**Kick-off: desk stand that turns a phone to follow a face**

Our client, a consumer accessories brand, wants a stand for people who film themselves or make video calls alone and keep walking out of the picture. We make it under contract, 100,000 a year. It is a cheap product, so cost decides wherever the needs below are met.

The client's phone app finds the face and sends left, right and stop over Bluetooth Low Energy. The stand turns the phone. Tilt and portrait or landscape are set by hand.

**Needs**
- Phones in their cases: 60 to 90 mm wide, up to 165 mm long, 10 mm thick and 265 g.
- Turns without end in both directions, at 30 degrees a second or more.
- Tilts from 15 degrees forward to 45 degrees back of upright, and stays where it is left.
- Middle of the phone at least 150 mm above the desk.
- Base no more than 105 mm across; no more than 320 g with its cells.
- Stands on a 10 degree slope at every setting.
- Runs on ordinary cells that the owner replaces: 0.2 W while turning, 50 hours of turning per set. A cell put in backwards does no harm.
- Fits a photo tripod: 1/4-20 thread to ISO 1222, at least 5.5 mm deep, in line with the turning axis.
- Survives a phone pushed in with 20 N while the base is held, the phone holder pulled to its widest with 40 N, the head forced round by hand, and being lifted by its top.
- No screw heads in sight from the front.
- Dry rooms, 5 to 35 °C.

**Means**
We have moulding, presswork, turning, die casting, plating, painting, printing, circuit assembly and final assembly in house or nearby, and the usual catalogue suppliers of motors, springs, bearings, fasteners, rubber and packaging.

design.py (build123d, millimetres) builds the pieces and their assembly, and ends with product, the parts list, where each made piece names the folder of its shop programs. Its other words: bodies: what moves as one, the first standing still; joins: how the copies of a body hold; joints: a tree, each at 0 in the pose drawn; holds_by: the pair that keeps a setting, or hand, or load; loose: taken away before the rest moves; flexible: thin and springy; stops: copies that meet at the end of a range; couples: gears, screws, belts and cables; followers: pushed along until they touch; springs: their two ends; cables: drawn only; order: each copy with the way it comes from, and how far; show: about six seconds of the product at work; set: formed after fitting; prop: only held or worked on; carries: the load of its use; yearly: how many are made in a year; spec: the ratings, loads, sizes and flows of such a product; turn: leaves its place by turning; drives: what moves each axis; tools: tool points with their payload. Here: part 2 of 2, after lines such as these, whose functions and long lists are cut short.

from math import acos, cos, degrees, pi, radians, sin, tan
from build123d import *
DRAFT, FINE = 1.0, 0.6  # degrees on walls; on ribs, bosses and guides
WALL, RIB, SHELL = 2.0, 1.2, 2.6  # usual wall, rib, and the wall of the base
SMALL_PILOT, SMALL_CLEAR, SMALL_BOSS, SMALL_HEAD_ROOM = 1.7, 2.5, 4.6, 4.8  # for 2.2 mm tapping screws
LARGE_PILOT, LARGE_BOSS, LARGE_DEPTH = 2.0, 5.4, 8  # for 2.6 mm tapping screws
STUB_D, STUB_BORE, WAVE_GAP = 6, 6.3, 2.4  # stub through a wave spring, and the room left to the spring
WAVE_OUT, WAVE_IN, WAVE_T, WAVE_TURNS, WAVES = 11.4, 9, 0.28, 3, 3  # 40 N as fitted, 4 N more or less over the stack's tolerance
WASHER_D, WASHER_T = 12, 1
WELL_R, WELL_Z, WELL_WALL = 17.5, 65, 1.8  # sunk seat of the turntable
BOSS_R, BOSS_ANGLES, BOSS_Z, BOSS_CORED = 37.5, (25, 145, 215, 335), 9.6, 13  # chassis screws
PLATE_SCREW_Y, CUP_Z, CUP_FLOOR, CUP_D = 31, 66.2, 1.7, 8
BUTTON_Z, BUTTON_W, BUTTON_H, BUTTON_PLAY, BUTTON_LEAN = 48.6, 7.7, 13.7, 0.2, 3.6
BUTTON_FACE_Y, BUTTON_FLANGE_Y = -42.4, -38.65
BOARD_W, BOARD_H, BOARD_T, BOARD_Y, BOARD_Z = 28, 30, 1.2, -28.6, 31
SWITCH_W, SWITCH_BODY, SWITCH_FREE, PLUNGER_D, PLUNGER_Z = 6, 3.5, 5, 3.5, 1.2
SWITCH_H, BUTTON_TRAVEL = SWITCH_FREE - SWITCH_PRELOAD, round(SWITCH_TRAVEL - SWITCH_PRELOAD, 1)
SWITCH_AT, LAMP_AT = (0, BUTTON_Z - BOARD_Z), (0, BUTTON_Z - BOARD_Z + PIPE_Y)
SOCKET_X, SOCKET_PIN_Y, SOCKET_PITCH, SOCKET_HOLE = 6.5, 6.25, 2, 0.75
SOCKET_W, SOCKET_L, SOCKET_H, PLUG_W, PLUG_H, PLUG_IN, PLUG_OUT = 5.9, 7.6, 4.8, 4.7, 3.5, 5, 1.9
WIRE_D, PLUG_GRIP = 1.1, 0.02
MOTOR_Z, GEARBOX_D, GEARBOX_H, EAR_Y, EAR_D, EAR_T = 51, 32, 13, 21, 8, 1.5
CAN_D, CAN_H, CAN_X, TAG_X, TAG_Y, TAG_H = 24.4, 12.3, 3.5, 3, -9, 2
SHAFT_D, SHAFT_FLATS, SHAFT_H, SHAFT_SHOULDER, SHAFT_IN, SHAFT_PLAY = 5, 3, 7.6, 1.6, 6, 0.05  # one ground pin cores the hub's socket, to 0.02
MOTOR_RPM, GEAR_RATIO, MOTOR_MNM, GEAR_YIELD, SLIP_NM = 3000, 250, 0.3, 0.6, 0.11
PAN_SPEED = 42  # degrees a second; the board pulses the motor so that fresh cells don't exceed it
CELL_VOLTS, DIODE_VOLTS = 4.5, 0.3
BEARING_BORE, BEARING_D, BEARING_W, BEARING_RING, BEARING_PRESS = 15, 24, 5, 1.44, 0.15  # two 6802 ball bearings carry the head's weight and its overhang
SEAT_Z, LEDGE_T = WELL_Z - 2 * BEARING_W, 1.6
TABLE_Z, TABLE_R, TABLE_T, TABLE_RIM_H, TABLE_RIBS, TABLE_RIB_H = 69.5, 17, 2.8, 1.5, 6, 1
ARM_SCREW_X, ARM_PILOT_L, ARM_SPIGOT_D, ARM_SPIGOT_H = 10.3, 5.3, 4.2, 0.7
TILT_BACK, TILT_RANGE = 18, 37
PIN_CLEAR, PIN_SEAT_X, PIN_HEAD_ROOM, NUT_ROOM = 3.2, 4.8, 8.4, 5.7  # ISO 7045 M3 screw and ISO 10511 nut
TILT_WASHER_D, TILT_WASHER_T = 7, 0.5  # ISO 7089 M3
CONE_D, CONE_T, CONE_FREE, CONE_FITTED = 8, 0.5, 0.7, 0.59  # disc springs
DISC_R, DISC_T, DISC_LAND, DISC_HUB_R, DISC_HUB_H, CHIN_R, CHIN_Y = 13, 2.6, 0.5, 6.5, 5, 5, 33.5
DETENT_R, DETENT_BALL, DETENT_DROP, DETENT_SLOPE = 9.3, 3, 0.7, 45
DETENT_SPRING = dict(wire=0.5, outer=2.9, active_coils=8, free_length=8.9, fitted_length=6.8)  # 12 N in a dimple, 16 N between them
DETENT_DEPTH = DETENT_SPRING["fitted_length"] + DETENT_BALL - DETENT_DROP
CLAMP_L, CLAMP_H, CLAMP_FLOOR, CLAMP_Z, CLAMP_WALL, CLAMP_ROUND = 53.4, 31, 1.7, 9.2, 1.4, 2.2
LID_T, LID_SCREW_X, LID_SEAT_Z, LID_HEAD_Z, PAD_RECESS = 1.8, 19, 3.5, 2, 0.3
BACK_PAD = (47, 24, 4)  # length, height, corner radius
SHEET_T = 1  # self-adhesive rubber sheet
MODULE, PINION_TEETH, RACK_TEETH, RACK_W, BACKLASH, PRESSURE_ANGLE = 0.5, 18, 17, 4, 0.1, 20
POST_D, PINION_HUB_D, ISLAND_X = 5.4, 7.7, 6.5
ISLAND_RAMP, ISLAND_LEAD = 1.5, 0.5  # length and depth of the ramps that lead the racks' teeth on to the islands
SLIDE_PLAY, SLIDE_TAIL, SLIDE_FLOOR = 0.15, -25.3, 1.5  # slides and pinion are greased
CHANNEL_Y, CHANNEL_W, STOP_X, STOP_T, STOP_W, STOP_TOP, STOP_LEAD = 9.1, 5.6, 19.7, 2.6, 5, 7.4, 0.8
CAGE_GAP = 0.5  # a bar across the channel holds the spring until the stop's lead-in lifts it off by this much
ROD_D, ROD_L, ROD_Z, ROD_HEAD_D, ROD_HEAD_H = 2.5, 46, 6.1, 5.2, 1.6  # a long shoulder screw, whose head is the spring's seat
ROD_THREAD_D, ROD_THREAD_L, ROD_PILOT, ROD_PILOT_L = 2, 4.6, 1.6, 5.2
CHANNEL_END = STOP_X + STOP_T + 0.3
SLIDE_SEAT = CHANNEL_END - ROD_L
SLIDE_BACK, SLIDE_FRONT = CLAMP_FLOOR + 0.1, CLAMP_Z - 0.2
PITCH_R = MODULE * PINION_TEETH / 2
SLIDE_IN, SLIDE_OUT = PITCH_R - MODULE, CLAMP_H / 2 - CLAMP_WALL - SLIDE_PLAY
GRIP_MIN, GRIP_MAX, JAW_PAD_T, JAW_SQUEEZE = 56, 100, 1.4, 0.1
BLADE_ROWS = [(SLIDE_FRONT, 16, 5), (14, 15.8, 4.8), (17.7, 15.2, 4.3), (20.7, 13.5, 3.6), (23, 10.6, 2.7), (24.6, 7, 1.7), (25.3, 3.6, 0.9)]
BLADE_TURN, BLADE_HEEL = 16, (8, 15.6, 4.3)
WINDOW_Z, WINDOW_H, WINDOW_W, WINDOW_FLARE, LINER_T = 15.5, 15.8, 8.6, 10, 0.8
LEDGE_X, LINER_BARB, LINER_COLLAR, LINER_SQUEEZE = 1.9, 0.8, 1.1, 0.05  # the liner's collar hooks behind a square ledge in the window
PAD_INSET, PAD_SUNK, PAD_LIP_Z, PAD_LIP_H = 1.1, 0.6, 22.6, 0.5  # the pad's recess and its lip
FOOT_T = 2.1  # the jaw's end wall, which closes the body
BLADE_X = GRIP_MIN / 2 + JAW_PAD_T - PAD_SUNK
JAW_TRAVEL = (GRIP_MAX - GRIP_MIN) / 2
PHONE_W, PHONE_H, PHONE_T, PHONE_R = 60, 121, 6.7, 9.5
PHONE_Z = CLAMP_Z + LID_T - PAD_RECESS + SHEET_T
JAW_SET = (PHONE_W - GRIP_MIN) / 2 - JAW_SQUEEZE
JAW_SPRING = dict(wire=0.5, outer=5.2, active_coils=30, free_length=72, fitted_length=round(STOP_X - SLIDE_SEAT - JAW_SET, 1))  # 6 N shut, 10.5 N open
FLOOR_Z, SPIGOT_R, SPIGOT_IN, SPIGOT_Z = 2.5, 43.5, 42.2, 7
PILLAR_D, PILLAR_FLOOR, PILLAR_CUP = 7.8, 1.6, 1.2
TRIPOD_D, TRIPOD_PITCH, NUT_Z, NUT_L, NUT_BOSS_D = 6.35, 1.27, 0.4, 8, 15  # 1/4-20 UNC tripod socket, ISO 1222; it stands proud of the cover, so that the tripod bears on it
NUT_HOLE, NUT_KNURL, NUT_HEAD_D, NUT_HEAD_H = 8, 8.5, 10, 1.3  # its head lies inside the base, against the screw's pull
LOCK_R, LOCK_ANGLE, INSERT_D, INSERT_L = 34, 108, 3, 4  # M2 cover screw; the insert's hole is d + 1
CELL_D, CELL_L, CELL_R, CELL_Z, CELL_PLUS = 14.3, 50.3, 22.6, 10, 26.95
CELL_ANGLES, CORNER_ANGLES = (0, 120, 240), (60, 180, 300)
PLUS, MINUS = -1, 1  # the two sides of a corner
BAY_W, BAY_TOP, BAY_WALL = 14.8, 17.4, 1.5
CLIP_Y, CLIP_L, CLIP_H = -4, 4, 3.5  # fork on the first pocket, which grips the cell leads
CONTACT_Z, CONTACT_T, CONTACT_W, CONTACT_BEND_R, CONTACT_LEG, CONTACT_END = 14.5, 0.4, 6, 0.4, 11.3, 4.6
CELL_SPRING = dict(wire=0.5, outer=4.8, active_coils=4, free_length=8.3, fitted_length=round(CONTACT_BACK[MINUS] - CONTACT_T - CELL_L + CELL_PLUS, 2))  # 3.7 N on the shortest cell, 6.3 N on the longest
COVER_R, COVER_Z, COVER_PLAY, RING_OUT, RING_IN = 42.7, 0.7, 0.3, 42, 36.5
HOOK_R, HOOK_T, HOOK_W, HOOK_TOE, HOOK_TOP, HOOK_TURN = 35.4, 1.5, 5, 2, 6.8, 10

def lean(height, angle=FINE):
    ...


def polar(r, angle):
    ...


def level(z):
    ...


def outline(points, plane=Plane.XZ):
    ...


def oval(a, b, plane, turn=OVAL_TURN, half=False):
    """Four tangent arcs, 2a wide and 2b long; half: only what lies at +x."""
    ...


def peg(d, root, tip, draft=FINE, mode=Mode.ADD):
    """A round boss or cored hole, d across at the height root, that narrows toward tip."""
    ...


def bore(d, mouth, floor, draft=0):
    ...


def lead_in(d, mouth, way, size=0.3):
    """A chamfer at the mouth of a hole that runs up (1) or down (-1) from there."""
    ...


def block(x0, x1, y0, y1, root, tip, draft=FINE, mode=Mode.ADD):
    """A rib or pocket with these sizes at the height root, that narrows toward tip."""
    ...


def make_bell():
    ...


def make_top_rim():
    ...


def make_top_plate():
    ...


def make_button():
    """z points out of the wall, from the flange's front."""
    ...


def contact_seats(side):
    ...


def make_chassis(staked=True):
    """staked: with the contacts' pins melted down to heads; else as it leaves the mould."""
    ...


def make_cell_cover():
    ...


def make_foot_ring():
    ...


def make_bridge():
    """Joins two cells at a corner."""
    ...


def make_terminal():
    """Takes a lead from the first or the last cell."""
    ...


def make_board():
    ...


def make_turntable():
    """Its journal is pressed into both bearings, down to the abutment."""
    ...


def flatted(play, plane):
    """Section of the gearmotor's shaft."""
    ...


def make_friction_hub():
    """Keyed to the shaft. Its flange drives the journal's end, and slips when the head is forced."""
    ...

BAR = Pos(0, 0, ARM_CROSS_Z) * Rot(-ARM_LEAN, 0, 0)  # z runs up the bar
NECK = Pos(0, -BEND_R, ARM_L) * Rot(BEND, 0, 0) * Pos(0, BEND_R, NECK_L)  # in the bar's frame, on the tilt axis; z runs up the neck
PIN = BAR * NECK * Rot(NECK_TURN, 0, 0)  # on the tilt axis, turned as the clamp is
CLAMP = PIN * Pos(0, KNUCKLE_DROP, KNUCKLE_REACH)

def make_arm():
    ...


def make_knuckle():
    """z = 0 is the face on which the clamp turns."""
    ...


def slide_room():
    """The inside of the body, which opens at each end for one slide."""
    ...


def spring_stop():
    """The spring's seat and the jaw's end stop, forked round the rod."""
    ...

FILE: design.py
def make_clamp_body():
    x, y = CLAMP_L / 2, CLAMP_H / 2
    lane, dimple = SLIDE_IN - SLIDE_PLAY, DETENT_DROP + DETENT_BALL / 2 * (1 / cos(radians(DETENT_SLOPE)) - 1)
    edge = lane + lean(CLAMP_Z - CLAMP_FLOOR) - 0.02
    half = [(x - 0.5, edge), (ISLAND_X + ISLAND_RAMP, edge), (ISLAND_X, edge - ISLAND_LEAD)]
    island = half + [(u, -v) for u, v in half[::-1]]
    with BuildPart() as body:
        block(-x, x, -y, y, CLAMP_Z, 0)
        fillet(body.edges().filter_by(Axis.X).group_by(Axis.Z)[0], CLAMP_ROUND)
        add(slide_room(), mode=Mode.SUBTRACT)
        for s in (1, -1):
            extrude(outline([(s * u, s * v) for u, v in island], level(CLAMP_FLOOR)), amount=CLAMP_Z - CLAMP_FLOOR, taper=FINE)  # island between the slides
            block(*sorted((s * (ISLAND_X + RIB), s * (LID_SCREW_X - 4))), RIB - lane, lane - RIB, CLAMP_Z, CLAMP_FLOOR, mode=Mode.SUBTRACT)
            block(*sorted((s * (LID_SCREW_X - 2.7), s * (x - 1.6))), RIB - lane, lane - RIB, CLAMP_Z, LID_SEAT_Z, mode=Mode.SUBTRACT)
        with PolarLocations(0, 2):
            add(spring_stop())
        with GridLocations(2 * LID_SCREW_X, 0, 2, 1):
            bore(SMALL_HEAD_ROOM, 0, LID_HEAD_Z, DRAFT)
            bore(SMALL_CLEAR, 0, LID_SEAT_Z)
        peg(POST_D, CLAMP_FLOOR, CLAMP_Z)
        end = -DISC_HUB_H - WAVE_GAP
        peg(STUB_D + 0.1, 0, end)
        chamfer(body.faces().sort_by(Axis.Z)[0].edges(), 0.3)
        bore(LARGE_PILOT, end, CLAMP_Z)
        lead_in(LARGE_PILOT, end, 1)
        with PolarLocations(DETENT_R, 4):
            bore(2 * dimple / tan(radians(DETENT_SLOPE)), 0, DETENT_DROP + 0.1, 90 - DETENT_SLOPE)
    return body.part


def make_clamp_cover():
    face = CLAMP_Z + LID_T
    with BuildPart() as cover:
        block(-CLAMP_L / 2, CLAMP_L / 2, -CLAMP_H / 2, CLAMP_H / 2, CLAMP_Z, face, DRAFT)
        fillet(cover.edges().filter_by(Axis.X).group_by(Axis.Z)[-1], 1)
        with BuildSketch(level(face)):
            RectangleRounded(BACK_PAD[0] + 0.4, BACK_PAD[1] + 0.4, BACK_PAD[2] + 0.2)
        extrude(amount=-PAD_RECESS, mode=Mode.SUBTRACT)
        with GridLocations(2 * LID_SCREW_X, 0, 2, 1):
            peg(SMALL_BOSS + 0.4, CLAMP_Z, LID_SEAT_Z, 2)
            bore(SMALL_PILOT, LID_SEAT_Z, CLAMP_Z + 0.2)
            lead_in(SMALL_PILOT, LID_SEAT_Z, 1)
    return cover.part


def make_back_pad():
    with BuildPart() as pad:
        with BuildSketch():
            RectangleRounded(*BACK_PAD)
        extrude(amount=SHEET_T)
    return pad.part


def make_pinion():
    """Meshes with both racks, so that the jaws move equally."""
    base = PITCH_R * cos(radians(PRESSURE_ANGLE))
    root, tip = PITCH_R - 1.25 * MODULE, PITCH_R + MODULE
    involute = lambda r: degrees(tan(acos(base / r)) - acos(base / r))
    half = lambda r: 90 / PINION_TEETH - degrees(BACKLASH / 4 / PITCH_R) + involute(PITCH_R) - involute(max(r, base))
    with BuildPart() as pinion:
        with BuildSketch(level(SLIDE_FRONT - RACK_W)):
            with BuildLine():
                for k in range(PINION_TEETH):
                    a = 90 + 360 * k / PINION_TEETH
                    for s in (1, -1):
                        Line(polar(root, a + s * half(root)), polar(base, a + s * half(base)))
                        ThreePointArc(*[polar(r, a + s * half(r)) for r in (base, PITCH_R, tip)])
                    Line(polar(tip, a - half(tip)), polar(tip, a + half(tip)))
                    Line(polar(root, a + half(root)), polar(root, a + 360 / PINION_TEETH - half(root)))
            make_face()
        extrude(amount=RACK_W, dir=(0, 0, 1))
        peg(PINION_HUB_D, SLIDE_FRONT - RACK_W, CLAMP_FLOOR, DRAFT)
        bore(POST_D + 0.25, CLAMP_FLOOR, SLIDE_FRONT, FINE)
    return pinion.part


BLADE = Pos(BLADE_X, 0, WINDOW_Z) * Rot(0, FINE, 0)  # on the blade's inner face, in the middle of its window


def blade_section(z, half_height, thickness):
    return oval(thickness, half_height, Plane((BLADE_X + lean(z - WINDOW_Z), 0, z)), BLADE_TURN, half=True)


def window(inset, x):
    with BuildSketch(Plane.YZ.offset(x)) as shape:
        SlotOverall(WINDOW_H - 2 * inset, WINDOW_W - 2 * inset)
    return shape.sketch


def window_room(length):
    """A throat for the pad's liner, a square ledge for its collar, then a flare."""
    wide = -lean(4, WINDOW_FLARE)
    with BuildPart() as room:
        extrude(BLADE * window(LINER_BARB, PAD_SUNK), amount=LEDGE_X - PAD_SUNK)
        loft([BLADE * window(inset, x) for inset, x in ((0, LEDGE_X), (wide, LEDGE_X + 4), (wide, length))], ruled=True)
    return room.part


def pad_outline(inset):
    """The blade's outline drawn in by inset, on the floor of the pad's recess."""
    heel = CLAMP_Z + LID_T + 0.1 - WINDOW_Z
    edge = [(h - inset, z - WINDOW_Z - inset * k / (len(BLADE_ROWS) - 1)) for k, (z, h, _) in enumerate(BLADE_ROWS)][1:]
    edge = [(edge[0][0] + 0.2, heel)] + edge
    with BuildSketch(Plane.YZ.offset(PAD_SUNK)) as shape:
        with BuildLine():
            Spline(*edge, *[(-h, z) for h, z in edge[::-1]])
            Line(edge[0], (-edge[0][0], heel))
        make_face()
    return shape.sketch


def pad_room(length):
    with BuildPart() as room:
        extrude(BLADE * pad_outline(PAD_INSET - 0.1), amount=length, dir=(-1, 0, 0))
    return room.part


def spring_channel():
    """Loaded from its open tail; the bar at its other end holds the spring until the jaw lies in the body."""
    with BuildPart() as channel:
        block(SLIDE_TAIL - 1, STOP_X + CAGE_GAP, CHANNEL_Y - CHANNEL_W / 2, CHANNEL_Y + CHANNEL_W / 2, SLIDE_FRONT, SLIDE_BACK + SLIDE_FLOOR)
    return channel.part


def make_jaw():
    x, y, pitch = CLAMP_L / 2, CLAMP_H / 2, pi * MODULE
    root, first = PITCH_R + 1.25 * MODULE, -int((-SLIDE_TAIL - 0.5) / pitch) * pitch
    rack_end = first + (RACK_TEETH - 0.5) * pitch
    with BuildPart() as jaw:
        block(x, x + FOOT_T, -y, y, SLIDE_FRONT, 0)
        fillet(jaw.edges().filter_by(Axis.X).group_by(Axis.Z)[0], CLAMP_ROUND)
        chamfer([e for e in jaw.faces().sort_by(Axis.X)[-1].edges() if e.center().Z < SLIDE_FRONT - 1], 1)
        loft([blade_section(*row) for row in BLADE_ROWS])
        loft([blade_section(*BLADE_HEEL), blade_section(*BLADE_ROWS[0])])
        block(x, BLADE_X + 0.5, -y, y, SLIDE_FRONT, CLAMP_Z + LID_T, 0)
        block(x + 1, BLADE_X + 0.5, -y + 0.1, y - 0.1, SLIDE_FRONT, BLADE_HEEL[0], 0)
        slide = [(SLIDE_TAIL, root), (rack_end, root), (rack_end + 0.5, SLIDE_IN), (x + 1, SLIDE_IN), (x + 1, SLIDE_OUT), (SLIDE_TAIL, SLIDE_OUT)]
        extrude(outline(slide, level(SLIDE_FRONT)), amount=SLIDE_BACK - SLIDE_FRONT, taper=FINE)
        flank = lambda v: pitch / 4 - BACKLASH / 4 + lean(v - PITCH_R, PRESSURE_ANGLE)
        with BuildSketch(level(SLIDE_FRONT)):
            with Locations(*[(first + (k + 0.5) * pitch, 0) for k in range(RACK_TEETH - 1)]):
                Polygon((-flank(SLIDE_IN), SLIDE_IN), (flank(SLIDE_IN), SLIDE_IN), (flank(root + 0.1), root + 0.1), (-flank(root + 0.1), root + 0.1), align=None)
        extrude(amount=-RACK_W, taper=FINE)
        add(spring_channel(), mode=Mode.SUBTRACT)
        block(STOP_X - JAW_TRAVEL, CHANNEL_END + 0.05, CHANNEL_Y - STOP_W / 2 - 0.2, CHANNEL_Y + STOP_W / 2 + 0.2, SLIDE_BACK, STOP_TOP + 0.2, mode=Mode.SUBTRACT)  # slot for the end stop
        block(CHANNEL_END + RIB, x, SLIDE_IN + RIB, SLIDE_OUT - RIB, SLIDE_BACK, ROD_Z - ROD_THREAD_D, DRAFT, Mode.SUBTRACT)  # cores out the root
        with Locations(Pos(CHANNEL_END, CHANNEL_Y, ROD_Z) * Rot(0, 90, 0)):
            bore(ROD_PILOT, -0.1, ROD_PILOT_L)
            lead_in(ROD_PILOT, -0.1, 1)
        add(pad_room(2 * PAD_SUNK), mode=Mode.SUBTRACT)
        add(window_room(10), mode=Mode.SUBTRACT)
    return jaw.part


def make_jaw_pad():
    """Lies in the blade's recess and lines its window; the lip keeps the phone from slipping out."""
    face, lip, mouth = PAD_SUNK - JAW_PAD_T, PAD_LIP_Z - WINDOW_Z, LEDGE_X + LINER_COLLAR
    with BuildPart() as pad:
        section = [(PAD_SUNK, -CLAMP_H), (PAD_SUNK, lip + 3), (face + PAD_LIP_H, lip + 3), (face - PAD_LIP_H, lip), (face, lip - 3), (face, -CLAMP_H)]
        extrude(outline(section), amount=CLAMP_H, both=True)
        extrude(pad_outline(PAD_INSET), amount=2 * JAW_PAD_T, dir=(-1, 0, 0), mode=Mode.INTERSECT)
        extrude(window(LINER_BARB - LINER_SQUEEZE, PAD_SUNK), amount=LEDGE_X - PAD_SUNK)
        loft([window(inset, x) for inset, x in ((0.05, LEDGE_X), (0.05, mouth - 0.6), (LINER_BARB, mouth))], ruled=True)
        extrude(window(LINER_BARB + LINER_T, mouth), amount=-2 * mouth, mode=Mode.SUBTRACT)
    return pad.part


def coil(wire, outer, fitted_length, **_):
    with BuildPart() as spring:
        peg(outer, 0, fitted_length, 0)
        bore(outer - 2 * wire, 0, fitted_length)
    return spring.part


def make_jaw_spring():
    return coil(**JAW_SPRING)


def make_detent_spring():
    return coil(**DETENT_SPRING)


def make_cell_spring():
    return coil(**CELL_SPRING)


# ---------------------------------------------------------------- bought parts
def cross_recess(d, top):
    with BuildSketch(level(top)) as cross:
        Rectangle(1.1 * d, 0.25 * d)
        Rectangle(0.25 * d, 1.1 * d)
    extrude(cross.sketch, amount=-0.4 * d, mode=Mode.SUBTRACT)


def pan_screw(d, length, head_d, head_h, point, tip_d):
    with BuildPart() as screw:
        revolve(outline([(0, -length), (tip_d / 2, -length), (d / 2, point - length), (d / 2, 0), (head_d / 2, 0), (head_d / 2, head_h), (0, head_h)]), Axis.Z)
        fillet(screw.faces().sort_by(Axis.Z)[-1].edges(), head_h / 2)
        cross_recess(d, head_h)
    return screw.part


def make_small_screw():
    return pan_screw(2.2, 6.5, 4.2, 1.8, 1.8, 0.4)


def make_large_screw():
    return pan_screw(2.6, 8, 4.9, 2.15, 2.1, 0.5)


def make_tilt_screw():
    return pan_screw(3, 16, 5.6, 2.4, 0.35, 2.3)


def make_cover_screw():
    with BuildPart() as screw:
        revolve(outline([(0, -6), (0.8, -6), (1, -5.8), (1, -0.9), (1.9, 0), (0, 0)]), Axis.Z)
        cross_recess(2, 0)
    return screw.part


def make_lock_nut():
    with BuildPart() as nut:
        with BuildSketch():
            RegularPolygon(5.5 / 2, 6, major_radius=False)
        extrude(amount=2.4)
        peg(5.2, 2.4, 4, 14)
        bore(3, 0, 4)
    return nut.part


def ring(outer, inner, z0, z1):
    with BuildPart() as part:
        peg(outer, z0, z1, 0)
        bore(inner, z0, z1)
    return part.part


def make_wave_spring():
    steps, nest = 8, 0.1
    turn = (WAVE_GAP + 0.3 + nest * (WAVE_TURNS - 1)) / WAVE_TURNS
    with BuildPart() as wave:
        for k in range(steps + 1):
            with BuildSketch(Plane.XZ.rotated((0, 0, 360 / WAVES * k / steps))):
                with Locations(((WAVE_OUT + WAVE_IN) / 4, (turn - WAVE_T) / 2 * sin(2 * pi * k / steps))):
                    Rectangle((WAVE_OUT - WAVE_IN) / 2, WAVE_T)
        loft()
    with BuildPart() as spring:
        for k in range(WAVE_TURNS):
            with Locations((0, 0, (k - (WAVE_TURNS - 1) / 2) * (turn - nest))):
                with PolarLocations(0, WAVES, 180 / WAVES * k):
                    add(wave.part)
    return spring.part


def make_disc_spring():
    """As fitted; z = 0 is the edge of its bore."""
    rise = CONE_FITTED - CONE_T
    with BuildPart() as spring:
        revolve(outline([(PIN_CLEAR / 2, 0), (CONE_D / 2, rise), (CONE_D / 2, CONE_FITTED), (PIN_CLEAR / 2, CONE_T)]), Axis.Z)
    return spring.part


def make_bearing_inner():
    return ring(BEARING_BORE + 2 * BEARING_RING, BEARING_BORE, 0, BEARING_W)


def make_bearing_outer():
    """With the balls and shields."""
    with BuildPart() as outer:
        add(ring(BEARING_D, BEARING_BORE + 2 * BEARING_RING + 0.1, 0, BEARING_W))
        for face, floor in ((0, 0.3), (BEARING_W, BEARING_W - 0.3)):
            bore(BEARING_D - 2 * BEARING_RING, face, floor)
    return outer.part


def make_tripod_nut():
    """Drawn at the size of its hole, without the knurls."""
    with BuildPart() as nut:
        peg(NUT_HOLE, 0, NUT_L, 0)
        peg(NUT_HEAD_D, NUT_L, NUT_L + NUT_HEAD_H, 0)
        bore(TRIPOD_D, 0, NUT_L + NUT_HEAD_H)
    return nut.part


def make_guide_rod():
    tip = -ROD_L - ROD_THREAD_L
    with BuildPart() as rod:
        peg(ROD_HEAD_D, 0, ROD_HEAD_H, 0)
        fillet(rod.faces().sort_by(Axis.Z)[-1].edges(), ROD_HEAD_H / 2)
        cross_recess(ROD_D, ROD_HEAD_H)
        peg(ROD_D, 0, -ROD_L, 0)
        peg(ROD_THREAD_D, -ROD_L, tip, 0)
        chamfer(rod.faces().sort_by(Axis.Z)[0].edges(), 0.7)
    return rod.part


def make_ball():
    with BuildPart() as ball:
        Sphere(DETENT_BALL / 2)
    return ball.part


def make_cell():
    with BuildPart() as cell:
        peg(CELL_D, 0, CELL_L - 1.2, 0)
        chamfer(cell.edges().filter_by(GeomType.CIRCLE), 0.4)
        peg(5.1, CELL_L - 1.2, CELL_L, 0)
    return cell.part


def make_gearmotor():
    """Round spur gearbox with two ears, on a flat brushed motor; z = 0 is the mounting face."""
    end = -GEARBOX_H - CAN_H
    with BuildPart() as motor:
        peg(GEARBOX_D, 0, -GEARBOX_H, 0)
        fillet(motor.faces().sort_by(Axis.Z)[0].edges(), 1)
        with Locations((CAN_X, 0)):
            peg(CAN_D, 1 - GEARBOX_H, end, 0)
            chamfer(motor.faces().sort_by(Axis.Z)[0].edges(), 0.6)
            peg(6.4, end, end - 1.5, 10)
        with BuildSketch():
            SlotCenterToCenter(2 * EAR_Y, EAR_D, rotation=90)
            with GridLocations(0, 2 * EAR_Y, 1, 2):
                Circle(1.45, mode=Mode.SUBTRACT)
        extrude(amount=-EAR_T)
        peg(9, 0, 1.2, 0)
        bore(SHAFT_D + 0.05, 1.2, -SHAFT_IN)
        for x in (CAN_X - TAG_X, CAN_X + TAG_X):  # solder tags
            block(x - 0.9, x + 0.9, TAG_Y - 0.2, TAG_Y + 0.2, end, end - TAG_H, 0)
    return motor.part


def make_gearmotor_shaft():
    with BuildPart() as shaft:
        peg(SHAFT_D, -SHAFT_IN, SHAFT_SHOULDER, 0)
        extrude(flatted(0, level(SHAFT_SHOULDER)), amount=SHAFT_H - SHAFT_SHOULDER)
        chamfer(shaft.faces().sort_by(Axis.Z)[-1].edges(), 0.3)
    return shaft.part


def make_switch():
    with BuildPart() as switch:
        block(-SWITCH_W / 2, SWITCH_W / 2, -SWITCH_W / 2, SWITCH_W / 2, 0, SWITCH_BODY, 0)
        with BuildSketch():
            with GridLocations(4.5, 7, 2, 2):
                Rectangle(0.7, 2)
        extrude(amount=0.3)
        bore(PLUNGER_D + 0.1, SWITCH_BODY, PLUNGER_Z - BUTTON_TRAVEL)
    return switch.part


def make_plunger():
    with BuildPart() as plunger:
        peg(PLUNGER_D, PLUNGER_Z, SWITCH_H, 0)
        chamfer(plunger.faces().sort_by(Axis.Z)[-1].edges(), 0.3)
    return plunger.part


def plug_nose(play, mode):
    """The keyed end of a plug; y = 0 is the socket's mouth."""
    block(-PLUG_W / 2 - play, PLUG_W / 2 + play, 0, PLUG_IN, (SOCKET_H - PLUG_H) / 2 - play, (SOCKET_H + PLUG_H) / 2 + play, 0, mode)
    block(-0.6 - play, 0.6 + play, 0, PLUG_IN - 1, SOCKET_H / 2, SOCKET_H, 0, mode)


def make_socket():
    with BuildPart() as socket:
        block(-SOCKET_W / 2, SOCKET_W / 2, 0, SOCKET_L, 0, SOCKET_H, 0)
        plug_nose(0, Mode.SUBTRACT)
        with Locations((-SOCKET_PITCH / 2, SOCKET_PIN_Y), (SOCKET_PITCH / 2, SOCKET_PIN_Y)):
            peg(0.6, 0, -3.4, 0)
    return socket.part


def make_plug():
    with BuildPart() as plug:
        plug_nose(PLUG_GRIP, Mode.ADD)
        block(-SOCKET_W / 2, SOCKET_W / 2, -PLUG_OUT, 0, 0.2, SOCKET_H - 0.1, 0)
    return plug.part


def make_phone():
    with BuildPart() as phone:
        with BuildSketch():
            RectangleRounded(PHONE_W, PHONE_H, PHONE_R)
        extrude(amount=PHONE_T)
        fillet(phone.edges().filter_by(Plane.XY), 1.8)
        with BuildSketch(level(PHONE_T)):  # display, with its notch
            RectangleRounded(PHONE_W - 4.4, PHONE_H - 4.4, PHONE_R - 2.2)
            with Locations((0, PHONE_H / 2 - 2.2)):
                RectangleRounded(28, 8, 2.5, mode=Mode.SUBTRACT)
        extrude(amount=-0.3, mode=Mode.SUBTRACT)
        with BuildSketch(Plane.YZ.offset(PHONE_W / 2)):  # side key
            with Locations((29, PHONE_T / 2)):
                SlotOverall(14, 2)
        extrude(amount=0.4)
    return phone.part


# ---------------------------------------------------------------- places
UP = Rot(180, 0, 0)  # a screw that is driven upward
BOARD = Pos(0, BOARD_Y, BOARD_Z) * Rot(90, 0, 0)
BOARD_TOP = BOARD * Pos(0, 0, BOARD_T)
JAWS = [CLAMP * Rot(Z=a) * Pos(JAW_SET, 0, 0) for a in (0, 180)]
TERMINALS = [Pos(0, 0, CONTACT_Z) * contact_seats(side)[0] for side in (MINUS, PLUS)]
BEARINGS = [Pos(0, 0, SEAT_Z + k * BEARING_W) for k in range(2)]
ALONG_X = Rot(0, 90, 0)
ROLL_SEAT = CLAMP * Pos(0, 0, -DISC_HUB_H) * UP
TILT_SEAT = PIN * Pos(PIN_SEAT_X, 0, 0) * ALONG_X
TILT_HEAD = TILT_SEAT * Pos(0, 0, TILT_WASHER_T + 2 * CONE_FITTED)


def at(place, x=0, y=0, z=0):
    return [round(v, 3) for v in (place * Pos(x, y, z)).position]


def way(place, x=0, y=0, z=0):
    return [round(v, 5) for v in (place * Pos(x, y, z)).position - place.position]


if __name__ == "__main__":
    small_screw, large_screw = make_small_screw(), make_large_screw()
    wave_spring, washer = make_wave_spring(), ring(WASHER_D, 2.8, 0, WASHER_T)
    bridge, terminal, cell, socket, plug = make_bridge(), make_terminal(), make_cell(), make_socket(), make_plug()
    jaw, jaw_pad, jaw_spring, rod = make_jaw(), make_jaw_pad(), make_jaw_spring(), make_guide_rod()
    cell_spring, disc_spring, bearing_inner, bearing_outer = make_cell_spring(), make_disc_spring(), make_bearing_inner(), make_bearing_outer()
    assembly = Compound(children=[
        make_bell(),  # Bell-1
        make_top_rim(),  # Top rim-1
        make_top_plate(),  # Top plate-1
        Pos(0, BUTTON_FLANGE_Y, BUTTON_Z) * Rot(90, 0, 0) * make_button(),  # Button-1
        make_chassis(),  # Chassis-1
        make_cell_cover(),  # Cell cover-1
        make_foot_ring(),  # Foot ring-1
        Pos(0, 0, NUT_Z) * make_tripod_nut(),  # Tripod nut-1
        Pos(*polar(LOCK_R, LOCK_ANGLE), FLOOR_Z) * UP * ring(INSERT_D, 2, -INSERT_L, 0),  # Cover insert-1
        Pos(*polar(LOCK_R, LOCK_ANGLE), COVER_Z) * UP * make_cover_screw(),  # Cover screw-1
        *[Pos(0, 0, CONTACT_Z) * Rot(Z=a) * bridge for a in CORNER_ANGLES[1:]],  # Bridge
        *[place * terminal for place in TERMINALS],  # Terminal
        *[seat * Pos(-CONTACT_T, 0, CELL_Z) * Rot(0, -90, 0) * cell_spring for seat in contact_seats(MINUS)],  # Cell spring
        *[Rot(Z=a) * Pos(CELL_R, CELL_PLUS - CELL_L, CELL_Z) * Rot(-90, 0, 0) * cell for a in CELL_ANGLES],  # Cell
        BOARD * make_board(),  # Board-1
        BOARD_TOP * Pos(*SWITCH_AT) * make_switch(),  # Switch-1
        BOARD_TOP * Pos(*SWITCH_AT) * make_plunger(),  # Switch plunger-1
        *[BOARD_TOP * Pos(x, 0) * socket for x in (-SOCKET_X, SOCKET_X)],  # Socket
        *[BOARD_TOP * Pos(x, 0) * plug for x in (-SOCKET_X, SOCKET_X)],  # Plug
        Pos(0, 0, MOTOR_Z) * make_gearmotor(),  # Gearmotor-1
        Pos(0, 0, MOTOR_Z) * make_gearmotor_shaft(),  # Gearmotor shaft-1
        *[place * bearing_outer for place in BEARINGS],  # Bearing outer ring
        *[place * bearing_inner for place in BEARINGS],  # Bearing inner ring
        make_friction_hub(),  # Friction hub-1
        make_turntable(),  # Turntable-1
        make_arm(),  # Arm-1
        TILT_SEAT * ring(TILT_WASHER_D, PIN_CLEAR, 0, TILT_WASHER_T),  # Tilt washer-1
        *[place * disc_spring for place in (TILT_SEAT * Pos(0, 0, TILT_WASHER_T), TILT_HEAD * UP)],  # Disc spring
        TILT_HEAD * make_tilt_screw(),  # Tilt screw-1
        BAR * NECK * Pos(-PIN_SEAT_X, 0, 0) * Rot(0, -90, 0) * Rot(Z=90) * make_lock_nut(),  # Tilt nut-1
        CLAMP * make_knuckle(),  # Knuckle-1
        CLAMP * Pos(0, DETENT_R, -DETENT_DEPTH) * make_detent_spring(),  # Detent spring-1
        CLAMP * Pos(0, DETENT_R, DETENT_DROP - DETENT_BALL / 2) * make_ball(),  # Detent ball-1
        CLAMP * make_clamp_body(),  # Clamp body-1
        CLAMP * make_clamp_cover(),  # Clamp cover-1
        CLAMP * Pos(0, 0, PHONE_Z - SHEET_T) * make_back_pad(),  # Back pad-1
        CLAMP * Rot(Z=-degrees(JAW_SET / PITCH_R)) * make_pinion(),  # Pinion-1
        *[place * jaw for place in JAWS],  # Jaw
        *[place * BLADE * jaw_pad for place in JAWS],  # Jaw pad
        *[place * Pos(SLIDE_SEAT, CHANNEL_Y, ROD_Z) * ALONG_X * jaw_spring for place in JAWS],  # Jaw spring
        *[place * Pos(SLIDE_SEAT, CHANNEL_Y, ROD_Z) * ALONG_X * UP * rod for place in JAWS],  # Guide rod
        *[place * Pos(0, 0, WAVE_GAP / 2) * wave_spring for place in (Pos(0, 0, TABLE_Z), ROLL_SEAT)],  # Wave washer
        *[place * Pos(0, 0, WAVE_GAP) * washer for place in (Pos(0, 0, TABLE_Z), ROLL_SEAT)],  # Washer
        *[place * Pos(0, 0, WAVE_GAP + WASHER_T) * large_screw for place in (Pos(0, 0, TABLE_Z), ROLL_SEAT)],  # Large screw
        *[Pos(0, y, MOTOR_Z - EAR_T) * UP * large_screw for y in (-EAR_Y, EAR_Y)],  # Large screw
        *[Pos(*polar(BOSS_R, a), BOSS_Z - PILLAR_FLOOR) * UP * small_screw for a in BOSS_ANGLES],  # Small screw
        *[Pos(0, y, CUP_Z - CUP_FLOOR) * UP * small_screw for y in (-PLATE_SCREW_Y, PLATE_SCREW_Y)],  # Small screw
        *[Pos(x, 0, TABLE_Z - WALL) * UP * small_screw for x in (-ARM_SCREW_X, ARM_SCREW_X)],  # Small screw
        *[CLAMP * Pos(x, 0, LID_HEAD_Z) * UP * small_screw for x in (-LID_SCREW_X, LID_SCREW_X)],  # Small screw
        CLAMP * Pos(0, 0, PHONE_Z) * make_phone(),  # Phone-1
    ])

GREY, BLACK = "#45444b plastic", "black rubber"
FORWARD, ACROSS, UPWARD = way(CLAMP, z=1), [1, 0, 0], way(CLAMP, y=1)
BACKWARD = [-v for v in FORWARD]
ABOVE, BELOW = [0, 0, 1], [0, 0, -1]
LEAD_Z = BAY_TOP + BAY_WALL + 2.5  # the leads lie between the cell bay and the motor


def moulded(folder, material="ABS", finish=GREY):
    return {"folder": folder, "material": material, "finish": finish}


def put(names, side, travel):
    return {"put": names if isinstance(names, list) else [names], "from": side, "travel": travel}


def lead(colour, x, *points):
    """A 26 AWG wire that leaves a plug downward at x."""
    start = at(BOARD_TOP, x, -PLUG_OUT, SOCKET_H / 2)
    return {"d": WIRE_D, "finish": f"{colour} plastic", "through": [["base", start, BELOW], *[["base", list(p), list(d)] for p, d in points]]}


def cell_lead(colour, x, lane, terminal, *bends):
    """With a loop beside the motor: 115 mm lie between plug and fork, so that it is plugged in with the chassis beside the bell."""
    rise = lane - 5
    loop = ((x + 3, -23, LEAD_Z), (0.6, 1, 0)), ((rise, 3, LEAD_Z + 1), (0, 1, 0.15)), ((rise + 2, 15, LEAD_Z + 12), (0.1, 0, 1)), ((lane - 2, 0, LEAD_Z + 23), (0.1, -1, 0)), ((lane, -16, LEAD_Z + 10), (0, 0, -1))
    fork = [((lane, CLIP_Y + y, LEAD_Z - 1), (0, 1, 0)) for y in (-CLIP_L / 2, CLIP_L / 2)]
    over = (at(terminal, -5, 0, LEAD_Z - CONTACT_Z - 0.8), way(terminal, x=1))
    end = (at(terminal, CONTACT_BEND_R, 0, CONTACT_T + WIRE_D / 2), BELOW)
    return lead(colour, x, *loop, *fork, *bends, over, end)

def motor_lead(colour, x, z, tag):
    """With a loop, so that it can be plugged in once the board stands."""
    tip = MOTOR_Z - GEARBOX_H - CAN_H - TAG_H
    loop = ((x - 4, -23, z), (-0.7, 1, 0)), ((x - 10, -8, z), (0, 1, 0)), ((-7, 0, z), (1, 0, 0))
    return lead(colour, x, *loop, ((tag, TAG_Y + WIRE_D / 2, tip + 0.7), (0.3, -1, 0.4)))


MINUS_CONTACTS = ("Terminal-1", "Bridge-1", "Bridge-2")
GEARMOTOR = f"gearmotor 4.5 V DC 0.3 A stall, 24 mm brushed motor with {GEAR_RATIO}:1 spur gearbox"
SWITCH = "long-travel tact switch 6 x 6 x 5 SMD, rubber dome, 1.3 mm travel, 12 V 50 mA, 1.6 N"
product = {
    "name": "Face-tracking phone stand",
    "yearly": 100000,
    "pieces": {
        "Bell": moulded("bell"),
        "Top rim": moulded("top_rim", finish="chrome"),
        "Top plate": moulded("top_plate", finish="#55545e plastic"),
        "Button": moulded("button", "PC", "#585861 translucent plastic"),
        "Chassis": {**moulded("chassis", finish="#2e2d31 plastic"), "set": True},
        "Cell cover": moulded("cell_cover", finish="#2e2d31 plastic"),
        "Foot ring": {"folder": "foot_ring", "material": "rubber EPDM", "finish": BLACK},
        "Bridge": {"folder": "bridge", "material": "steel DC01", "finish": "nickel"},
        "Terminal": {"folder": "terminal", "material": "steel DC01", "finish": "nickel"},
        "Cell spring": {"folder": "cell_spring", "material": "spring steel", "finish": "nickel"},
        "Board": {"folder": "board", "material": "FR4", "finish": "green"},
        "Friction hub": moulded("friction_hub", "acetal (POM)", "white plastic"),
        "Turntable": moulded("turntable"),
        "Arm": moulded("arm", "PC-ABS", "#55545e plastic"),
        "Knuckle": moulded("knuckle", "acetal (POM)"),
        "Detent spring": {"folder": "detent_spring", "material": "spring steel", "finish": "steel"},
        "Clamp body": moulded("clamp_body"),
        "Clamp cover": moulded("clamp_cover"),
        "Back pad": {"folder": "back_pad", "material": "rubber EPDM", "finish": BLACK},
        "Pinion": moulded("pinion", "acetal (POM)", "white plastic"),
        "Jaw": moulded("jaw", finish="#55545e plastic"),
        "Jaw pad": moulded("jaw_pad", "TPU", BLACK),
        "Jaw spring": {"folder": "jaw_spring", "material": "spring steel", "finish": "steel"},
        "Gearmotor": {"bought": GEARMOTOR, "material": "acetal (POM)", "finish": "#dcdcd6 plastic", "grams": 34},
        "Gearmotor shaft": {"bought": GEARMOTOR, "material": "steel C45", "finish": "steel", "grams": 2},
        "Bearing outer ring": {"bought": "BEARING 6802", "grams": 5},
        "Bearing inner ring": {"bought": "BEARING 6802", "grams": 2.4},
        "Switch": {"bought": SWITCH, "material": "PA6", "finish": "black plastic", "grams": 0.2},
        "Switch plunger": {"bought": SWITCH, "material": "PA6", "finish": "black plastic", "grams": 0.05},
        "Socket": {"bought": "JST S2B-PH-K socket, 2 poles, 2 A", "material": "PA6", "finish": "white plastic", "grams": 0.2},
        "Plug": {"bought": "JST PHR-2 plug, 2 poles, 2 A", "material": "PA6", "finish": "white plastic", "grams": 0.2},
        "Cell": {"bought": "CELL AA", "grams": 23},
        "Tripod nut": {"bought": f"headed brass heat-set insert 1/4-20 UNC x {NUT_L}, knurl {NUT_KNURL} for a hole of {NUT_HOLE}", "material": "brass C360", "finish": "brass", "grams": 2,
                       "threads": [{"male": False, "d": TRIPOD_D, "pitch": TRIPOD_PITCH, "from": [0, 0, 0], "to": [0, 0, NUT_L + NUT_HEAD_H]}]},
        "Cover insert": {"bought": "INSERT M2x4"},
        "Cover screw": {"bought": "countersunk cross-recess screw ISO 7046 M2 x 6", "material": "cold-heading steel C10C", "finish": "zinc steel", "grams": 0.16,
                        "threads": [{"male": True, "d": 2, "pitch": 0.4, "from": [0, 0, -1.2], "to": [0, 0, -6]}]},
        "Small screw": {"bought": "TAPPING 2.2x6.5"},
        "Large screw": {"bought": "TAPPING 2.6x8"},
        "Tilt screw": {"bought": "ISO7045 M3x16"},
        "Tilt washer": {"bought": "ISO7089 M3"},
        "Disc spring": {"bought": f"disc spring {CONE_D} x {PIN_CLEAR} x {CONE_T}, {CONE_FREE} free, 270 N at {CONE_FITTED}", "material": "spring steel", "finish": "blackened steel", "grams": 0.17, "flexible": True},
        "Tilt nut": {"bought": "ISO10511 M3"},
        "Wave washer": {"bought": "crest-to-crest wave spring washer for bore 12 and shaft 8.5, 4.3 free, 40 N at 2.4, 20 N/mm", "material": "spring steel", "finish": "blackened steel", "grams": 0.25, "flexible": True},
        "Washer": {"bought": "wide flat washer 2.8 x 12 x 1", "material": "mild steel S235", "finish": "zinc steel", "grams": 0.8},
        "Detent ball": {"bought": "BALL 3"},
        "Guide rod": {"bought": f"cross-recess shoulder screw for plastics, shoulder {ROD_D} x {ROD_L}, thread {ROD_THREAD_D} x {ROD_THREAD_L}", "material": "cold-heading steel C10C", "finish": "zinc steel", "grams": 2.1,
                      "threads": [{"male": True, "d": ROD_THREAD_D, "pitch": -0.8, "from": [0, 0, -ROD_L], "to": [0, 0, -ROD_L - ROD_THREAD_L]}]},
        "Phone": {"bought": "smartphone, 5 inch screen", "material": "glass", "finish": "#1d1f25 paint", "grams": 115, "prop": True},
    },
    "bodies": {
        "base": ["Bell-1"],
        "head": ["Arm-1", "Turntable-1", "Friction hub-1", "Gearmotor shaft-1", "Wave washer-1", "Washer-1", "Large screw-1", "Small screw-7", "Small screw-8",
                 "Bearing inner ring-1", "Bearing inner ring-2", "Tilt screw-1", "Tilt nut-1", "Tilt washer-1", "Disc spring-1", "Disc spring-2"],
        "knuckle": ["Knuckle-1", "Detent spring-1"],
        "ball": ["Detent ball-1"],
        "clamp": ["Clamp body-1", "Clamp cover-1", "Back pad-1", "Small screw-9", "Small screw-10", "Wave washer-2", "Washer-2", "Large screw-2"],
        "pinion": ["Pinion-1"],
        "right jaw": ["Jaw-1", "Jaw pad-1", "Guide rod-1", "Jaw spring-1"],
        "left jaw": ["Jaw-2", "Jaw pad-2", "Guide rod-2", "Jaw spring-2"],
        "button": ["Button-1"],
        "plunger": ["Switch plunger-1"],
        "phone": ["Phone-1"],
    },
    "joins": [
        *[[f"Bearing {race} ring-{k}", seat, "press"] for race, seat in (("outer", "Bell-1"), ("inner", "Turntable-1")) for k in (1, 2)],
        ["Tripod nut-1", "Chassis-1", "press"], ["Cover insert-1", "Chassis-1", "press"],  # knurled, and melted in with a hot tip; the knurls aren't drawn
        *[[contact, "Chassis-1", "stake"] for contact in ("Bridge-1", "Bridge-2", "Terminal-1", "Terminal-2")],
        *[[f"Cell spring-{k}", contact, "solder"] for k, contact in enumerate(MINUS_CONTACTS, 1)],
        ["Cell cover-1", "Chassis-1", "snap"],
        *[[part, "Board-1", "solder"] for part in ("Switch-1", "Socket-1", "Socket-2")],
        *[[f"Plug-{k}", f"Socket-{k}", "press"] for k in (1, 2)],  # a friction lock, which pulls apart by hand
        *[[f"Jaw pad-{k}", f"Jaw-{k}", how] for k in (1, 2) for how in ("snap", "glue")],  # bonded in its recess with cyanoacrylate
        ["Foot ring-1", "Cell cover-1", "glue"], ["Back pad-1", "Clamp cover-1", "glue"],  # by their own adhesive backs
    ],
    "joints": [
        {"name": "pan", "type": "hinge", "on": "base", "moves": "head", "at": [0, 0, WELL_Z], "axis": ABOVE},
        {"name": "tilt", "type": "hinge", "on": "head", "moves": "knuckle", "at": at(PIN), "axis": ACROSS, "range": [-TILT_RANGE, TILT_RANGE], "holds_by": ["Arm-1", "Knuckle-1"]},
        {"name": "roll", "type": "hinge", "on": "knuckle", "moves": "clamp", "at": at(CLAMP), "axis": FORWARD, "holds_by": ["Wave washer-2", "Knuckle-1"]},
        {"name": "detent", "type": "slide", "on": "knuckle", "moves": "ball", "at": at(CLAMP, 0, DETENT_R, -1), "axis": FORWARD, "range": [-DETENT_DROP - 0.1, 0]},
        {"name": "right jaw", "type": "slide", "on": "clamp", "moves": "right jaw", "at": at(CLAMP, 0, CHANNEL_Y, ROD_Z), "axis": ACROSS, "range": [-JAW_SET, JAW_TRAVEL - JAW_SET]},
        {"name": "pinion", "type": "hinge", "on": "clamp", "moves": "pinion", "at": at(CLAMP, z=ROD_Z), "axis": FORWARD},
        {"name": "left jaw", "type": "slide", "on": "clamp", "moves": "left jaw", "at": at(CLAMP, 0, -CHANNEL_Y, ROD_Z), "axis": [-1, 0, 0], "range": [-JAW_SET, JAW_TRAVEL - JAW_SET]},
        {"name": "button", "type": "slide", "on": "base", "moves": "button", "at": [0, BUTTON_FLANGE_Y, BUTTON_Z], "axis": [0, 1, 0], "range": [0, BUTTON_TRAVEL]},
        {"name": "plunger", "type": "slide", "on": "base", "moves": "plunger", "at": at(BOARD_TOP, *SWITCH_AT, SWITCH_BODY), "axis": [0, 1, 0], "range": [0, BUTTON_TRAVEL]},
        {"name": "phone", "type": "slide", "on": "clamp", "moves": "phone", "at": at(CLAMP, z=PHONE_Z), "axis": UPWARD, "range": [0, 80], "loose": True},  # the pads' friction holds it, and it is lifted out with the jaws pulled open
    ],
    "stops": [
        *[{"joint": "tilt", "at": end, "between": ["Knuckle-1", "Arm-1"]} for end in (-TILT_RANGE, TILT_RANGE)],
        *[{"joint": "right jaw", "at": end, "between": ["Jaw-1", "Clamp body-1"]} for end in (-JAW_SET, JAW_TRAVEL - JAW_SET)],
        {"joint": "button", "at": 0, "between": ["Button-1", "Bell-1"]},
        {"joint": "plunger", "at": BUTTON_TRAVEL, "between": ["Switch plunger-1", "Switch-1"]},
    ],
    "couples": [
        {"follows": "pinion", "drive": "right jaw", "ratio": -degrees(1 / PITCH_R), "between": ["Pinion-1", "Jaw-1"]},
        {"follows": "left jaw", "drive": "pinion", "ratio": -radians(PITCH_R), "between": ["Jaw-2", "Pinion-1"]},
    ],
    "followers": [
        {"joint": "detent", "between": ["Detent ball-1", "Clamp body-1"], "toward": 1},
        {"joint": "plunger", "between": ["Switch plunger-1", "Button-1"], "toward": -1},
    ],
    "springs": [
        *[{"copy": f"Jaw spring-{k}", "from": [body, at(place, SLIDE_SEAT, CHANNEL_Y, ROD_Z)], "to": ["clamp", at(place, STOP_X - JAW_SET, CHANNEL_Y, ROD_Z)]} for k, body, place in zip((1, 2), ("right jaw", "left jaw"), JAWS)],
        {"copy": "Detent spring-1", "from": ["knuckle", at(CLAMP, 0, DETENT_R, -DETENT_DEPTH)], "to": ["ball", at(CLAMP, 0, DETENT_R, DETENT_SPRING["fitted_length"] - DETENT_DEPTH)]},
    ],
    # The gearbox stalls above the friction hub's slip torque, which is therefore the peak.
    "drives": [{"joint": "pan", "by": ["Gearmotor-1", "Gearmotor shaft-1"], "rated": round(MOTOR_MNM * GEAR_RATIO * GEAR_YIELD / 1000, 3), "peak": SLIP_NM, "speed": min(PAN_SPEED, round(6 * MOTOR_RPM / GEAR_RATIO * (1 - DIODE_VOLTS / CELL_VOLTS))), "brake": False}],
    "tools": [{"on": "Clamp cover-1", "at": at(CLAMP, z=PHONE_Z + PHONE_T / 2), "payload_kg": 0.265}],
    # Rails: VBAT, 4.2 V and 0.35 A at most, from three AA cells by the terminals, the cell lead, socket J2, Schottky diode D2 against reversed cells and resettable fuse F1 (0.5 A); +3V3, 20 mA at most and 9 mA on average, from regulator U3.
    # Pan motor (35 mA running, 70 mA with the hub slipping, 0.3 A at starting): H-bridge U2 (1 A) on VBAT, pulsed by U1 to suit the cell voltage, by socket J1 and the motor lead. No brake and no encoder: the phone's camera closes the loop.
    # Button: tact switch SW1 on the board, an input of radio controller U1, which starts on a long press and puts the bridge to sleep on any. Lamp: D1, behind the button's light pipe. Cell voltage: a divider into U1. No wire crosses a joint.
    "cables": [
        cell_lead("red", SOCKET_X + SOCKET_PITCH / 2, CELL_R + WIRE_D / 2, TERMINALS[1]),
        cell_lead("black", SOCKET_X - SOCKET_PITCH / 2, CELL_R - WIRE_D / 2, TERMINALS[0], ((10, 14, LEAD_Z), (-1, 0.3, 0)), ((0.5, 22, LEAD_Z), (0, 1, 0))),
        motor_lead("red", -SOCKET_X + SOCKET_PITCH / 2, LEAD_Z, CAN_X + TAG_X),
        motor_lead("black", -SOCKET_X - SOCKET_PITCH / 2, LEAD_Z + 1.5, CAN_X - TAG_X),
    ],
    "order": [
        {"put": ["Bell-1"]},
        *[put([f"Bearing outer ring-{k}", f"Bearing inner ring-{k}"], ABOVE, 22) for k in (1, 2)],
        put("Top rim-1", ABOVE, 10),
        {"group": "head", "steps": [
            {"put": ["Turntable-1"]}, put("Friction hub-1", BELOW, 18), put("Wave washer-1", ABOVE, 5), put("Washer-1", ABOVE, 5), put("Large screw-1", ABOVE, 10),
            put("Arm-1", ABOVE, 10), put(["Small screw-7", "Small screw-8"], BELOW, 22)]},
        put("@head", ABOVE, 25),  # a sleeve backs the inner rings from below
        {"put": ["Top plate-1"], "path": [[0, 0, 12], [0, 5, 10], [0, 0, 65]]},
        put(["Small screw-5", "Small screw-6"], BELOW, 68),
        put(["Gearmotor-1", "Gearmotor shaft-1"], BELOW, 60),
        put(["Large screw-3", "Large screw-4"], BELOW, 56),
        {"put": ["Button-1"], "path": [[0, 5, 0], [0, 0, -55]]},
        {"group": "board", "steps": [
            {"put": ["Board-1"]}, put(["Switch-1", "Switch plunger-1"], [0, -1, 0], 6), put(["Socket-1", "Socket-2"], [0, -1, 0], 6)]},
        put("@board", BELOW, 60),
        put("Plug-1", BELOW, 35),
        {"group": "chassis", "steps": [
            {"put": ["Chassis-1"]}, put("Tripod nut-1", ABOVE, 20), put("Cover insert-1", BELOW, 10),
            *[step for k, (contact, seat) in enumerate(zip(MINUS_CONTACTS, contact_seats(MINUS)), 1) for step in (
                {"group": f"contact {k}", "steps": [{"put": [contact]}, put(f"Cell spring-{k}", way(seat, x=-1), 4)]}, put(f"@contact {k}", ABOVE, 30))],
            put("Terminal-2", ABOVE, 30)]},  # the terminals come with their leads soldered on
        put("Plug-2", BELOW, 35),  # on its lead, with the chassis beside the bell
        put("@chassis", BELOW, 30),
        put([f"Small screw-{k}" for k in (1, 2, 3, 4)], BELOW, 15),
        {"group": "clamp", "steps": [
            {"put": ["Clamp body-1"]}, put("Pinion-1", FORWARD, 10),
            *[step for k, side in ((1, -1), (2, 1)) for step in (  # the rod pushes the spring in from the slide's tail, and is screwed home
                {"group": f"jaw {k}", "steps": [{"put": [f"Jaw-{k}"]}, put(f"Jaw pad-{k}", [side, 0, 0], 5), put(f"Jaw spring-{k}", [side, 0, 0], ROD_L), put(f"Guide rod-{k}", [side, 0, 0], ROD_L + 8)]},
                put(f"@jaw {k}", FORWARD, 12))],
            put("Clamp cover-1", FORWARD, 25), put(["Small screw-9", "Small screw-10"], BACKWARD, 10), put("Back pad-1", FORWARD, 20),
            {"group": "knuckle", "steps": [{"put": ["Knuckle-1"]}, put("Detent spring-1", FORWARD, 10), put("Detent ball-1", FORWARD, 5)]},
            put("@knuckle", BACKWARD, 10), put("Wave washer-2", BACKWARD, 32), put("Washer-2", BACKWARD, 32), put("Large screw-2", BACKWARD, 38)]},
        put("@clamp", way(BAR * NECK, z=1), 30),
        put("Tilt nut-1", [-1, 0, 0], 8),
        *[put(part, ACROSS, 6) for part in ("Tilt washer-1", "Disc spring-1", "Disc spring-2")],
        put("Tilt screw-1", ACROSS, 20),
        put(["Cell-1", "Cell-2", "Cell-3"], BELOW, 20),
        {"group": "cover", "steps": [{"put": ["Cell cover-1"]}, put("Foot ring-1", BELOW, 3)]},
        {**put("@cover", BELOW, 8), "turn": {"at": [0, 0, 0], "axis": ABOVE, "angle": HOOK_TURN}},
        put("Cover screw-1", BELOW, 8),
        put("Phone-1", UPWARD, 80),
    ],
    "show": [
        {"move": {"right jaw": JAW_TRAVEL - JAW_SET}, "seconds": 0.5}, {"move": {"right jaw": 0}, "seconds": 0.4},
        {"move": {"tilt": 22}, "seconds": 0.6}, {"move": {"button": BUTTON_TRAVEL}, "seconds": 0.1}, {"move": {"button": 0}, "seconds": 0.1},
        {"move": {"pan": -45}, "seconds": 1.1}, {"move": {"roll": 90, "tilt": -18}, "seconds": 0.8},
        {"move": {"pan": 140}, "seconds": 4.2, "steady": True},
    ],
    "carries": [{"on": ["Jaw pad-1", "Jaw pad-2"], "newtons": 2.6}],
    "spec": {"grams": 282, "volts": CELL_VOLTS, "watts": 0.2, "run_hours": 50, "mates": [["Tripod nut-1", "1/4-20"]],  # watts while it turns; it rests between moves
             "loads": [{"on": "Clamp cover-1", "newtons": 20, "way": [0, 1, 0]}, {"joint": "right jaw", "newtons": 40}]},  # a phone pushed in while the base is held; the jaws pulled apart against their stops
}
